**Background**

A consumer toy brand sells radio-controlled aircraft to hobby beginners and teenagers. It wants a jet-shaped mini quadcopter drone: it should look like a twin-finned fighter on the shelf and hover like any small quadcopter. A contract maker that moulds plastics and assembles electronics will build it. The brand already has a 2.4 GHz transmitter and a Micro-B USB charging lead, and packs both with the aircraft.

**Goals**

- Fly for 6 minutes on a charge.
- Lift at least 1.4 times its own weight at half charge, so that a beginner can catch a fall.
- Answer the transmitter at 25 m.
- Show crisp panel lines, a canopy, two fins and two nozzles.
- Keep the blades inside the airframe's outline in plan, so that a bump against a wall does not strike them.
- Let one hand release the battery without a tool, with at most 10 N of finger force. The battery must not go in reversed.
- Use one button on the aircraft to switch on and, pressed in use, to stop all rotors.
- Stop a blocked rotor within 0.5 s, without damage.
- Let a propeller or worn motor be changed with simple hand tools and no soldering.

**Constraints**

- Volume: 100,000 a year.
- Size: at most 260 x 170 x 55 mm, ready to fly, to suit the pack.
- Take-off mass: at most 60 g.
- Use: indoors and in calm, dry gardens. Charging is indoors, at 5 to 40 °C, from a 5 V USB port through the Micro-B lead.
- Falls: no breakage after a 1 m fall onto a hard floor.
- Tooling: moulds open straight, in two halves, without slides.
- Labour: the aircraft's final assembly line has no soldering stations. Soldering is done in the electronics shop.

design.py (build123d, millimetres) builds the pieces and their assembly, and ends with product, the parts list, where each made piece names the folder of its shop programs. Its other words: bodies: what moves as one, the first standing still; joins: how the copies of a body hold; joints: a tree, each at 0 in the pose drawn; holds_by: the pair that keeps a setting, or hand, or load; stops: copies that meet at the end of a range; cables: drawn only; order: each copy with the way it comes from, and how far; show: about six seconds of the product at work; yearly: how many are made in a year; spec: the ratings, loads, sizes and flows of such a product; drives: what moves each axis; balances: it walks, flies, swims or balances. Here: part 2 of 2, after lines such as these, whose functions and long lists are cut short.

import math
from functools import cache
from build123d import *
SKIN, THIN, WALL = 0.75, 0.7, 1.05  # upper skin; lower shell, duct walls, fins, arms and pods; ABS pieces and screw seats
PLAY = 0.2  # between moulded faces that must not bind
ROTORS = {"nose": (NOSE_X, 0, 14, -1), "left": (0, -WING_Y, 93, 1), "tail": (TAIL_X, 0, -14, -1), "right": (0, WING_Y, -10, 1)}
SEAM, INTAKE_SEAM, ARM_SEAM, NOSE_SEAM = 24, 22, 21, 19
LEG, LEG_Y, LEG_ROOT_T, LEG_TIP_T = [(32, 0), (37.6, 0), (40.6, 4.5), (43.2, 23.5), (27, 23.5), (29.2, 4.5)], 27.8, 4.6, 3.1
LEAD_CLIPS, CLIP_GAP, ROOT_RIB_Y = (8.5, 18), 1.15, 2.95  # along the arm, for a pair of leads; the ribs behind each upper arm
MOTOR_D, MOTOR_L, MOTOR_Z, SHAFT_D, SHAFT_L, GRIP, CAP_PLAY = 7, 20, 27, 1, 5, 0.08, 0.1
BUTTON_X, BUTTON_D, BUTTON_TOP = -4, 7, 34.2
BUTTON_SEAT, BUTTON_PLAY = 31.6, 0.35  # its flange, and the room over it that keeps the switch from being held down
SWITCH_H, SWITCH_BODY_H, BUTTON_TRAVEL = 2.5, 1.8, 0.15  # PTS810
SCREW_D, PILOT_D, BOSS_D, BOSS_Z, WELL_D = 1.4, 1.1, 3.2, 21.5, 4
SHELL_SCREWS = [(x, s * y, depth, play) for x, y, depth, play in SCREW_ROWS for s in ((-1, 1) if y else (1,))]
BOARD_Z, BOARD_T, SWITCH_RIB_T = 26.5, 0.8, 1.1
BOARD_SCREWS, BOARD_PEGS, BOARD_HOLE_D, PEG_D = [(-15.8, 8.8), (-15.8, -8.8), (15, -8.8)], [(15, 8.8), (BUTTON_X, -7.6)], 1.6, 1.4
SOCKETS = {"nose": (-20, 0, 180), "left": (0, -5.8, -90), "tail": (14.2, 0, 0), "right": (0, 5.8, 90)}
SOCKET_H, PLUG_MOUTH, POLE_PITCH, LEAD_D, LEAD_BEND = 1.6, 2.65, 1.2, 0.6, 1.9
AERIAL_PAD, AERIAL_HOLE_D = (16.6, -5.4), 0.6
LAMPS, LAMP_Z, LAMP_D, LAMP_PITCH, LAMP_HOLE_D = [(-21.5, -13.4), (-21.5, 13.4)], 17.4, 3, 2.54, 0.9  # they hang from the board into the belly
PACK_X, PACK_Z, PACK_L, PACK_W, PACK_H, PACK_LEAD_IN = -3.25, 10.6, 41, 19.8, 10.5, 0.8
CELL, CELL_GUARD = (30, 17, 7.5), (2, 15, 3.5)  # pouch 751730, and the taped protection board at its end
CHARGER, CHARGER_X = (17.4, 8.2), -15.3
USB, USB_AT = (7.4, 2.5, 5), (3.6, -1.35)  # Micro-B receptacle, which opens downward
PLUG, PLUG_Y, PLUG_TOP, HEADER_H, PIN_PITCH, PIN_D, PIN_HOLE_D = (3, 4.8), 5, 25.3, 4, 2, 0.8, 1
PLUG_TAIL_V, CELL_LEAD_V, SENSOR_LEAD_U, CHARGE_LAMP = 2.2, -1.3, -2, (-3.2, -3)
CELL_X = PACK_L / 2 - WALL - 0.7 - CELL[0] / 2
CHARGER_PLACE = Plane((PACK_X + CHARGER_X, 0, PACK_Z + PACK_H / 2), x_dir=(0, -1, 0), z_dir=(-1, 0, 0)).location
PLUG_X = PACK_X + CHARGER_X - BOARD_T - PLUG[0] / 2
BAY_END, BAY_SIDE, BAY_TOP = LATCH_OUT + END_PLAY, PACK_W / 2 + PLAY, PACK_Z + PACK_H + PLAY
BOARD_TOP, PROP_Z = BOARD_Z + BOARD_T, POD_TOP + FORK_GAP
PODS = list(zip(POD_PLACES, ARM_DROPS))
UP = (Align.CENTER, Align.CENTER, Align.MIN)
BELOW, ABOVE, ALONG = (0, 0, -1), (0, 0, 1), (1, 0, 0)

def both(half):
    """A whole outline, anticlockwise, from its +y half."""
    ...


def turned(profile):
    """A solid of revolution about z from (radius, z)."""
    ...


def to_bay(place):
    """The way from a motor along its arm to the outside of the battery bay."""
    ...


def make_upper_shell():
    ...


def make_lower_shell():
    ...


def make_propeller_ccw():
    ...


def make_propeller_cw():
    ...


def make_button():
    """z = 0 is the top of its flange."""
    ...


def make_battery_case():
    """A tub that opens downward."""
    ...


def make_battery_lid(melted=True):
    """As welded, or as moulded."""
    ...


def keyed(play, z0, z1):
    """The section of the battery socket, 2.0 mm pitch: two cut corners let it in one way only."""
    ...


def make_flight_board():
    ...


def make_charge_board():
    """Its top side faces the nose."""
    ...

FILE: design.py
def make_motor():
    """z = 0 is the can's front face."""
    with BuildPart() as motor:
        add(turned([(0, -MOTOR_L), (MOTOR_D / 2, -MOTOR_L), (MOTOR_D / 2, -0.3), (MOTOR_D / 2 - 0.3, 0), (1.25, 0), (1.25, 0.5), (SHAFT_D / 2 + 0.02, 0.5), (SHAFT_D / 2 + 0.02, 2 - MOTOR_L), (0, 2 - MOTOR_L)]))
    return motor.part


def make_motor_shaft():
    with BuildPart() as shaft:
        with Locations((0, 0, 2.05 - MOTOR_L)):
            Cylinder(SHAFT_D / 2, MOTOR_L - 2.05 + SHAFT_L, align=UP)
    return shaft.part


def make_cell():
    with BuildPart() as cell:
        Box(*CELL, align=UP)
        fillet(cell.edges().filter_by(Axis.X), 1.5)
        with Locations((-(CELL[0] + CELL_GUARD[0]) / 2, 0, 0)):
            Box(*CELL_GUARD, align=UP)
    return cell.part


def make_battery_socket():
    """z = 0 is its mouth; its two tails turn aft, through the charge board."""
    tail = PACK_Z + PACK_H / 2 + PLUG_TAIL_V - PLUG_TOP
    with BuildPart() as socket:
        add(keyed(0, tail - 1, 0))
        chamfer(socket.edges().group_by(Axis.Z)[-1], 0.4)
        with GridLocations(0, PIN_PITCH, 1, 2):
            Hole(PIN_D / 2, 3.5)
        with BuildSketch(Plane.YZ):
            with Locations((-PIN_PITCH / 2, tail), (PIN_PITCH / 2, tail)):
                Circle(PIN_D / 2)
        extrude(amount=PLUG[0] / 2 + BOARD_T + 0.6)
    return socket.part


def make_charge_socket():
    """USB Micro-B receptacle; z = 0 lies on the board, and the mouth faces +y."""
    width, height, depth = USB
    with BuildPart() as socket:
        with BuildSketch(Plane.XZ.offset(-3.45)) as mouth:
            Polygon(*[(y, z) for z, y in both([(0, width / 2), (height - 1.1, width / 2), (height, width / 2 - 0.8)])[::-1]], align=None)
        extrude(amount=depth, dir=(0, -1, 0))
        with BuildSketch(Plane.XZ.offset(-3.45)):
            add(offset(mouth.sketch_local, -0.28, kind=Kind.INTERSECTION, mode=Mode.PRIVATE))
            with Locations((0, 0.85)):
                Rectangle(5, 0.6, mode=Mode.SUBTRACT)
        extrude(amount=3.5, dir=(0, -1, 0), mode=Mode.SUBTRACT)
    return socket.part


def make_battery_header():
    """z = 0 lies against the board."""
    floor = PLUG_TOP - BOARD_Z + 2 * PLAY
    with BuildPart() as header:
        with Locations((0, 0, -HEADER_H)):
            Box(PLUG[0] + 1.3, PLUG[1] + 1.3, HEADER_H, align=UP)
        add(keyed(0.1, -HEADER_H, floor), mode=Mode.SUBTRACT)
        with Locations((0, -PIN_PITCH / 2, floor - 3), (0, PIN_PITCH / 2, floor - 3)):
            Cylinder(PIN_D / 2, 3 - floor + BOARD_T + 0.8, align=UP)  # the pins pass through the board
    return header.part


def make_wire_socket():
    """Pico-EZmate, two poles; z = 0 lies on the board, and the wires leave toward +x."""
    with BuildPart() as socket:
        with Locations((0.27, 0, 0)):
            Box(4.5, 4.2, SOCKET_H, align=UP)
        add(make_wire_plug(0), mode=Mode.SUBTRACT)
    return socket.part


def make_wire_plug(grip=0.04):
    with BuildPart() as plug:
        with Locations((0.3, 0, 0.3)):
            Box(3.4, 3.2 + grip, SOCKET_H - 0.3, align=UP)
        with Locations((PLUG_MOUTH - 0.5, 0, SOCKET_H - 0.9)):  # the neck for the wires keys it
            Box(1, 2, 0.9, align=UP)
    return plug.part


def make_switch():
    with BuildPart() as switch:
        Box(4.2, 3.2, SWITCH_BODY_H, align=UP)
        with Locations((0, 0, SWITCH_BODY_H)):
            Hole(1.02, 0.8 + BUTTON_TRAVEL)
    return switch.part


def make_switch_plunger():
    with BuildPart() as plunger:
        with Locations((0, 0, SWITCH_BODY_H - 0.8)):
            Cylinder(1, SWITCH_H - SWITCH_BODY_H + 0.8, align=UP)
    return plunger.part


def make_lamp():
    """z = 0 is the front of its flange; it shines downward, and its legs pass through the flight board."""
    with BuildPart() as lamp:
        Cylinder(1.9, 1, align=UP)
        with Locations((0, 0, -2.7)):
            Cylinder(LAMP_D / 2, 2.7, align=UP)
            Sphere(LAMP_D / 2)
        with GridLocations(LAMP_PITCH, 0, 2, 1):
            Box(0.5, 0.5, BOARD_TOP + 0.6 - LAMP_Z, align=UP)
    return lamp.part


def make_screw(length):
    with BuildPart() as screw:
        add(turned([(0, -length), (0.15, -length), (0.7, 1.12 - length), (0.7, 0), (1.35, 0), (1.35, 0.67), (0.95, 1.16), (0, 1.16)]))
        with BuildSketch(Plane.XY.offset(1.16)):
            Rectangle(1.5, 0.35)
            Rectangle(0.35, 1.5)
        extrude(amount=-0.6, mode=Mode.SUBTRACT)
    return screw.part


def cable(d, colour, points, place=Location()):
    """A wire through (point, direction) pairs that are given relative to place."""
    plane = Plane(place)
    through = [["frame", [round(v, 2) for v in plane.from_local_coords(at)], [round(v, 2) for v in plane.from_local_coords(way) - plane.origin]] for at, way in points]
    return {"d": d, "finish": f"{colour} plastic", "through": through}


def motor_leads():
    """Each pair turns in the foot of its cup, rises beside the can, lies in the arm's clips and climbs behind the duct wall to its plug; red or white is on pole 1."""
    leads, foot, level = [], MOTOR_Z - MOTOR_L, BOARD_TOP + SOCKET_H - 0.5
    for (name, (_, _, _, hand)), (place, drop) in zip(ROTORS.items(), PODS):
        mouth = Plane(place).to_local_coords(Vector(SOCKETS[name][:2])).X - PLUG_MOUTH
        low, climb = ARM_SEAM - drop - 1, mouth - LEAD_BEND - 0.2 if not drop else to_bay(place) - 0.5
        root = low if drop else BAY_TOP + THIN + 0.7
        for side, colour in zip((1, -1), ("white", "black") if hand > 0 else ("red", "blue")):
            s, pole = side * (CLIP_GAP - LEAD_D) / 2, side * POLE_PITCH / 2
            leads.append(cable(LEAD_D, colour, [
                ((1.1, s, foot), BELOW), ((1.1 + LEAD_BEND, s, foot - LEAD_BEND), ALONG), ((1.1 + 2 * LEAD_BEND, s, foot), ABOVE), ((1.1 + 2 * LEAD_BEND, s, low - 2.5), ABOVE),
                ((3.6 + 2 * LEAD_BEND, s, low), ALONG), ((LEAD_CLIPS[-1] + THIN, s, low), ALONG), ((climb - LEAD_BEND, pole, root), ALONG), ((climb, pole, root + LEAD_BEND), ABOVE),
                ((climb, pole, level - LEAD_BEND), ABOVE), ((climb + LEAD_BEND, pole, level), ALONG), ((mouth, pole, level), ALONG)], place))
    return leads


def battery_leads():
    """Plus, minus and the thermistor's lead run from the cell's protection board straight into the charge board."""
    gap = CELL_X - CELL[0] / 2 - CELL_GUARD[0] - CHARGER_X
    leads = ((1.1, "red", PIN_PITCH / 2 - PLUG_Y), (1.1, "black", -PIN_PITCH / 2 - PLUG_Y), (LEAD_D, "white", SENSOR_LEAD_U))
    return [cable(d, colour, [((u, CELL_LEAD_V, -gap), ABOVE), ((u, CELL_LEAD_V, 0), ABOVE)], CHARGER_PLACE) for d, colour, u in leads]


def aerial():
    """A quarter wave at 2.4 GHz; its free end is tucked into the left leg."""
    x, y = AERIAL_PAD
    return cable(0.5, "grey", [((x, y, BOARD_Z), BELOW), ((x + 2, y - 1.2, BOARD_Z - 2.6), (1, -0.8, -0.1)), ((24.5, -14.5, 23), (1, -1.3, -0.1)), ((32.4, 2 - LEG_Y, 22.7), (1, -1.4, 0)),
                               ((33.8, -LEG_Y, 20.3), BELOW), ((33.8, -LEG_Y, 19.5), BELOW)])


if __name__ == "__main__":
    motor, shaft, cw, ccw = make_motor(), make_motor_shaft(), make_propeller_cw(), make_propeller_ccw()
    socket, plug, lamp, long_screw, short_screw = make_wire_socket(), make_wire_plug(), make_lamp(), make_screw(5), make_screw(4)
    assembly = Compound(children=[
        Location() * make_upper_shell(),  # Upper shell-1
        Location() * make_lower_shell(),  # Lower shell-1
        *[Location((x, y, MOTOR_Z)) * motor for x, y, _, hand in ROTORS.values() if hand < 0],  # Motor
        *[Location((x, y, MOTOR_Z)) * shaft for x, y, _, hand in ROTORS.values() if hand < 0],  # Motor shaft
        *[Location((x, y, MOTOR_Z)) * motor for x, y, _, hand in ROTORS.values() if hand > 0],  # Motor CCW
        *[Location((x, y, MOTOR_Z)) * shaft for x, y, _, hand in ROTORS.values() if hand > 0],  # Motor shaft CCW
        *[Location((x, y, PROP_Z), angle) * cw for x, y, angle, hand in ROTORS.values() if hand < 0],  # Propeller CW
        *[Location((x, y, PROP_Z), angle) * ccw for x, y, angle, hand in ROTORS.values() if hand > 0],  # Propeller CCW
        Location((BUTTON_X, 0, BUTTON_SEAT)) * make_button(),  # Button-1
        Location((0, 0, BOARD_Z)) * make_flight_board(),  # Flight board-1
        Location((BUTTON_X, 0, BOARD_TOP), 90) * make_switch(),  # Switch-1
        Location((BUTTON_X, 0, BOARD_TOP)) * make_switch_plunger(),  # Switch plunger-1
        Location((PLUG_X, PLUG_Y, BOARD_Z)) * make_battery_header(),  # Battery header-1
        *[Location((x, y, BOARD_TOP), way) * socket for x, y, way in SOCKETS.values()],  # Wire socket
        *[Location((x, y, BOARD_TOP), way) * plug for x, y, way in SOCKETS.values()],  # Wire plug
        *[Location((x, y, LAMP_Z)) * lamp for x, y in LAMPS],  # Lamp
        Location((PACK_X, 0, PACK_Z)) * make_battery_case(),  # Battery case-1
        Location((PACK_X, 0, PACK_Z)) * make_battery_lid(),  # Battery lid-1
        Location((PACK_X + CELL_X, 0, PACK_Z + PACK_H - WALL - CELL[2])) * make_cell(),  # Cell-1
        CHARGER_PLACE * make_charge_board(),  # Charge board-1
        CHARGER_PLACE * Location((*USB_AT, BOARD_T), 180) * make_charge_socket(),  # Charge socket-1
        Location((PLUG_X, PLUG_Y, PLUG_TOP)) * make_battery_socket(),  # Battery socket-1
        *[Location((x, y, BOSS_Z - WALL), (180, 0, 0)) * long_screw for x, y, _, _ in SHELL_SCREWS],  # Shell screw
        *[Location((x, y, BOARD_TOP)) * short_screw for x, y in BOARD_SCREWS],  # Board screw
    ])

# Motor, shaft and propeller of each rotor
ROTOR_COPIES = {name: (f"Motor{kind}-{k}", f"Motor shaft{kind}-{k}", f"Propeller{kind or ' CW'}-{k}") for name, kind, k in zip(ROTORS, ("", " CCW", "", " CCW"), (1, 1, 2, 2))}
MOTOR = "coreless motor 0720, 3.7 V 6 W, 50000 rpm, "
MOTOR_CW, MOTOR_CCW = MOTOR + "clockwise, red (plus) and blue leads", MOTOR + "anticlockwise, white (plus) and black leads"
copies = lambda name, count: [f"{name}-{k + 1}" for k in range(count)]
spin = lambda turns: {f"{name} rotor": 360 * n for name, n in zip(ROTORS, turns)}

product = {
    "name": "Jet-shaped mini quadcopter",
    "yearly": 100000,
    "pieces": {
        "Upper shell": {"folder": "upper_shell", "material": "PP", "finish": "#dfe4ec plastic"},
        "Lower shell": {"folder": "lower_shell", "material": "PP", "finish": "black plastic"},
        "Propeller CW": {"folder": "propeller_cw", "material": "PP", "finish": "black plastic"},
        "Propeller CCW": {"folder": "propeller_ccw", "material": "PP", "finish": "black plastic"},
        "Button": {"folder": "button", "material": "ABS", "finish": "#dfe4ec plastic"},
        "Battery case": {"folder": "battery_case", "material": "ABS", "finish": "black plastic"},
        "Battery lid": {"folder": "battery_lid", "material": "ABS", "finish": "black plastic"},
        "Flight board": {"folder": "flight_board", "material": "FR4", "finish": "green"},
        "Charge board": {"folder": "charge_board", "material": "FR4", "finish": "green"},
        "Motor": {"bought": MOTOR_CW, "material": "steel", "finish": "nickel", "grams": 2.85},
        "Motor shaft": {"bought": MOTOR_CW, "material": "steel", "finish": "steel", "grams": 0.15},
        "Motor CCW": {"bought": MOTOR_CCW, "material": "steel", "finish": "nickel", "grams": 2.85},
        "Motor shaft CCW": {"bought": MOTOR_CCW, "material": "steel", "finish": "steel", "grams": 0.15},
        "Cell": {"bought": "LiPo cell 751730, 3.7 V 300 mAh 30C, with protection and thermistor, three leads", "finish": "aluminium", "grams": 7.3},
        "Charge socket": {"bought": "USB Micro-B receptacle 10118194, 5 V 1.8 A", "material": "stainless steel 304", "finish": "nickel", "grams": 0.2},
        "Battery socket": {"bought": "battery socket, 2 poles, 2.0 mm pitch, keyed, 9 A", "material": "PA6", "finish": "white plastic", "grams": 0.25},
        "Battery header": {"bought": "battery header, 2 poles, 2.0 mm pitch, keyed, 9 A", "material": "PA6", "finish": "white plastic", "grams": 0.2},
        "Wire socket": {"bought": "Pico-EZmate header 78171-0002, 2 poles, 2.5 A", "material": "PA6", "finish": "black plastic", "grams": 0.04},
        "Wire plug": {"bought": "Pico-EZmate plug 78172-0002, 2 poles, 2.5 A", "material": "PA6", "finish": "white plastic", "grams": 0.03},
        "Switch": {"bought": "tact switch PTS810, 1.6 N, 16 V 50 mA", "material": "PA6", "finish": "steel", "grams": 0.05},
        "Switch plunger": {"bought": "tact switch PTS810, 1.6 N, 16 V 50 mA", "material": "PA6", "finish": "black plastic", "grams": 0.01},
        "Lamp": {"bought": "LED 3 mm, white, 20 mA, legs cut to 9.5 mm", "finish": "clear", "grams": 0.08},
        "Shell screw": {"bought": "TAPPING 1.4x5"},
        "Board screw": {"bought": "TAPPING 1.4x4"},
    },
    "bodies": {
        "frame": ["Upper shell-1", "Lower shell-1"],
        **{f"{name} rotor": [shaft, propeller] for name, (_, shaft, propeller) in ROTOR_COPIES.items()},
        "button": ["Button-1", "Switch plunger-1"],  # the button lies loose on the plunger, and rises through its play alone; one body
    },
    "joins": [
        ["Lower shell-1", "Upper shell-1", "snap"],  # pinching a pod's two barbs, in their loops, frees that pod
        *[[motor, "Lower shell-1", "press"] for motor, _, _ in ROTOR_COPIES.values()],
        *[[propeller, shaft, "press"] for _, shaft, propeller in ROTOR_COPIES.values()],
        *[[part, "Flight board-1", "solder"] for part in ("Switch-1", "Battery header-1", *copies("Wire socket", len(SOCKETS)), *copies("Lamp", len(LAMPS)))],
        *[[plug, socket, "press"] for plug, socket in zip(copies("Wire plug", len(SOCKETS)), copies("Wire socket", len(SOCKETS)))],
        *[[part, "Charge board-1", "solder"] for part in ("Battery socket-1", "Charge socket-1")],
        ["Button-1", "Switch plunger-1", "rests"],
        ["Cell-1", "Battery case-1", "glue"],  # double-sided tape
        ["Battery lid-1", "Battery case-1", "weld"],  # ultrasonic; the lid is drawn with its ridges melted down
        ["Battery case-1", "Lower shell-1", "snap"],
    ],
    "joints": [
        *[{"name": f"{name} rotor", "type": "hinge", "on": "frame", "moves": f"{name} rotor", "at": [x, y, MOTOR_Z], "axis": [0, 0, hand]} for name, (x, y, _, hand) in ROTORS.items()],
        {"name": "button", "type": "slide", "on": "frame", "moves": "button", "at": [BUTTON_X, 0, BUTTON_SEAT], "axis": BELOW, "range": [-BUTTON_PLAY, BUTTON_TRAVEL], "holds_by": ["Switch plunger-1", "Switch-1"]},
    ],
    "stops": [
        {"joint": "button", "at": -BUTTON_PLAY, "between": ["Button-1", "Upper shell-1"]},
        {"joint": "button", "at": BUTTON_TRAVEL, "between": ["Switch plunger-1", "Switch-1"]},
    ],
    # Direct drives of 0.7 mN m an ampere and 0.58 ohm: rated at 1.1 A, peak at full throttle, speed unloaded. A hover takes 23600 rpm and 0.72 mN m.
    "drives": [{"joint": f"{name} rotor", "by": [motor, shaft], "rated": 0.0007, "peak": 0.0011, "speed": 50000 * 6} for name, (motor, shaft, _) in ROTOR_COPIES.items()],
    "balances": True,
    # Charging, 5 V 0.2 A: Micro-B receptacle in the module's underside > charger U1 of the charge board, with its lamp > cell. The thermistor's lead stops it outside 0 to 45 C.
    # VBAT, 3.7 V, 3.05 A in a hover and 7.4 A at full throttle on a full cell: cell (9 A) with protection > AWG 24 leads > charge board > battery socket > header J1 > fuse F1 (8 A) > the inner planes.
    #   Nose, left, tail and right motor, 1.85 A each at most: sockets J2 to J5 (2.5 A) and a pair of 0.6 mm leads through each arm > MOSFETs Q1 to Q4 (5 A) with diodes D1 to D4 (2 A, 7 A in pulses) > a shunt each.
    #   A blocked rotor would draw 5.5 A: comparator U6 trips at 2.4 A and chops its gate by itself, which leaves a surge of 3.4 A. The controller reads the same shunts and stops all motors within 0.3 s.
    #   Two lamps on the board, 7 mA each: MOSFET Q5.
    # +2V8, 40 mA, from regulator U5: controller U1, gyro U2 and barometer U4 (I2C), radio U3 (SPI) with its wire aerial, and U6, all on the board.
    # Stop: the button SW1 trips all four comparators, which cut the motors whatever the controller does. It also starts U5, which the controller then holds on;
    #   a long press, or the watchdog's reset, drops U5, and the gates' pull-downs keep the motors off. There are no brakes or encoders.
    "cables": [*motor_leads(), *battery_leads(), aerial()],
    # All that is wired goes into the open lower shell, and its leads are clipped down before the shells meet.
    "order": [
        {"put": ["Upper shell-1"]},
        {"put": ["Button-1"], "from": BELOW, "travel": 20},
        {"group": "board", "steps": [
            {"put": ["Flight board-1"]},
            {"put": ["Switch-1", "Switch plunger-1"], "from": ABOVE, "travel": 5},
            {"put": copies("Wire socket", len(SOCKETS)), "from": ABOVE, "travel": 5},
            {"put": ["Battery header-1", *copies("Lamp", len(LAMPS))], "from": BELOW, "travel": 8}]},
        {"group": "belly", "steps": [
            {"put": ["Lower shell-1"]},
            {"put": ["@board"], "from": ABOVE, "travel": 20},
            {"put": copies("Board screw", len(BOARD_SCREWS)), "from": ABOVE, "travel": 15},
            *[{"put": [motor, shaft], "from": ABOVE, "travel": 25} for motor, shaft, _ in ROTOR_COPIES.values()],
            {"put": copies("Wire plug", len(SOCKETS)), "from": ABOVE, "travel": 12}]},  # the plugs come on the motors' leads
        {"put": ["@belly"], "from": BELOW, "travel": 30},
        {"put": copies("Shell screw", len(SHELL_SCREWS)), "from": BELOW, "travel": 30},
        {"put": [propeller for _, _, propeller in ROTOR_COPIES.values()], "from": ABOVE, "travel": 25},  # with the foot of each cup backed, so that its arm carries no load
        {"group": "charger", "steps": [
            {"put": ["Charge board-1"]},
            {"put": ["Charge socket-1", "Battery socket-1"], "from": [-1, 0, 0], "travel": 6}]},
        {"group": "battery", "steps": [
            {"put": ["Battery case-1"]},
            {"put": ["@charger"], "from": BELOW, "travel": 22},
            {"put": ["Cell-1"], "from": BELOW, "travel": 18},  # its leads are soldered to the charge board first, and the two go in together
            {"put": ["Battery lid-1"], "from": BELOW, "travel": 10}]},
        {"put": ["@battery"], "from": BELOW, "travel": 30},
    ],
    "show": [
        {"move": {"button": BUTTON_TRAVEL}, "seconds": 0.3},
        {"move": {"button": 0}, "light": True, "seconds": 0.3},
        {"move": spin((1, 1, 1, 1)), "seconds": 1, "steady": True},
        {"move": spin((5, 5, 5, 5)), "seconds": 1.4, "steady": True},
        {"move": spin((7, 8, 9, 8)), "seconds": 1, "steady": True},
        {"move": spin((10, 12, 12, 10)), "seconds": 1, "steady": True},
        {"move": spin((11, 13, 13, 11)), "seconds": 1, "steady": True},
    ],
    "spec": {"size": [228, 148, 48], "grams": 54, "volts": 3.7, "watts": 11, "run_hours": 0.098},
}
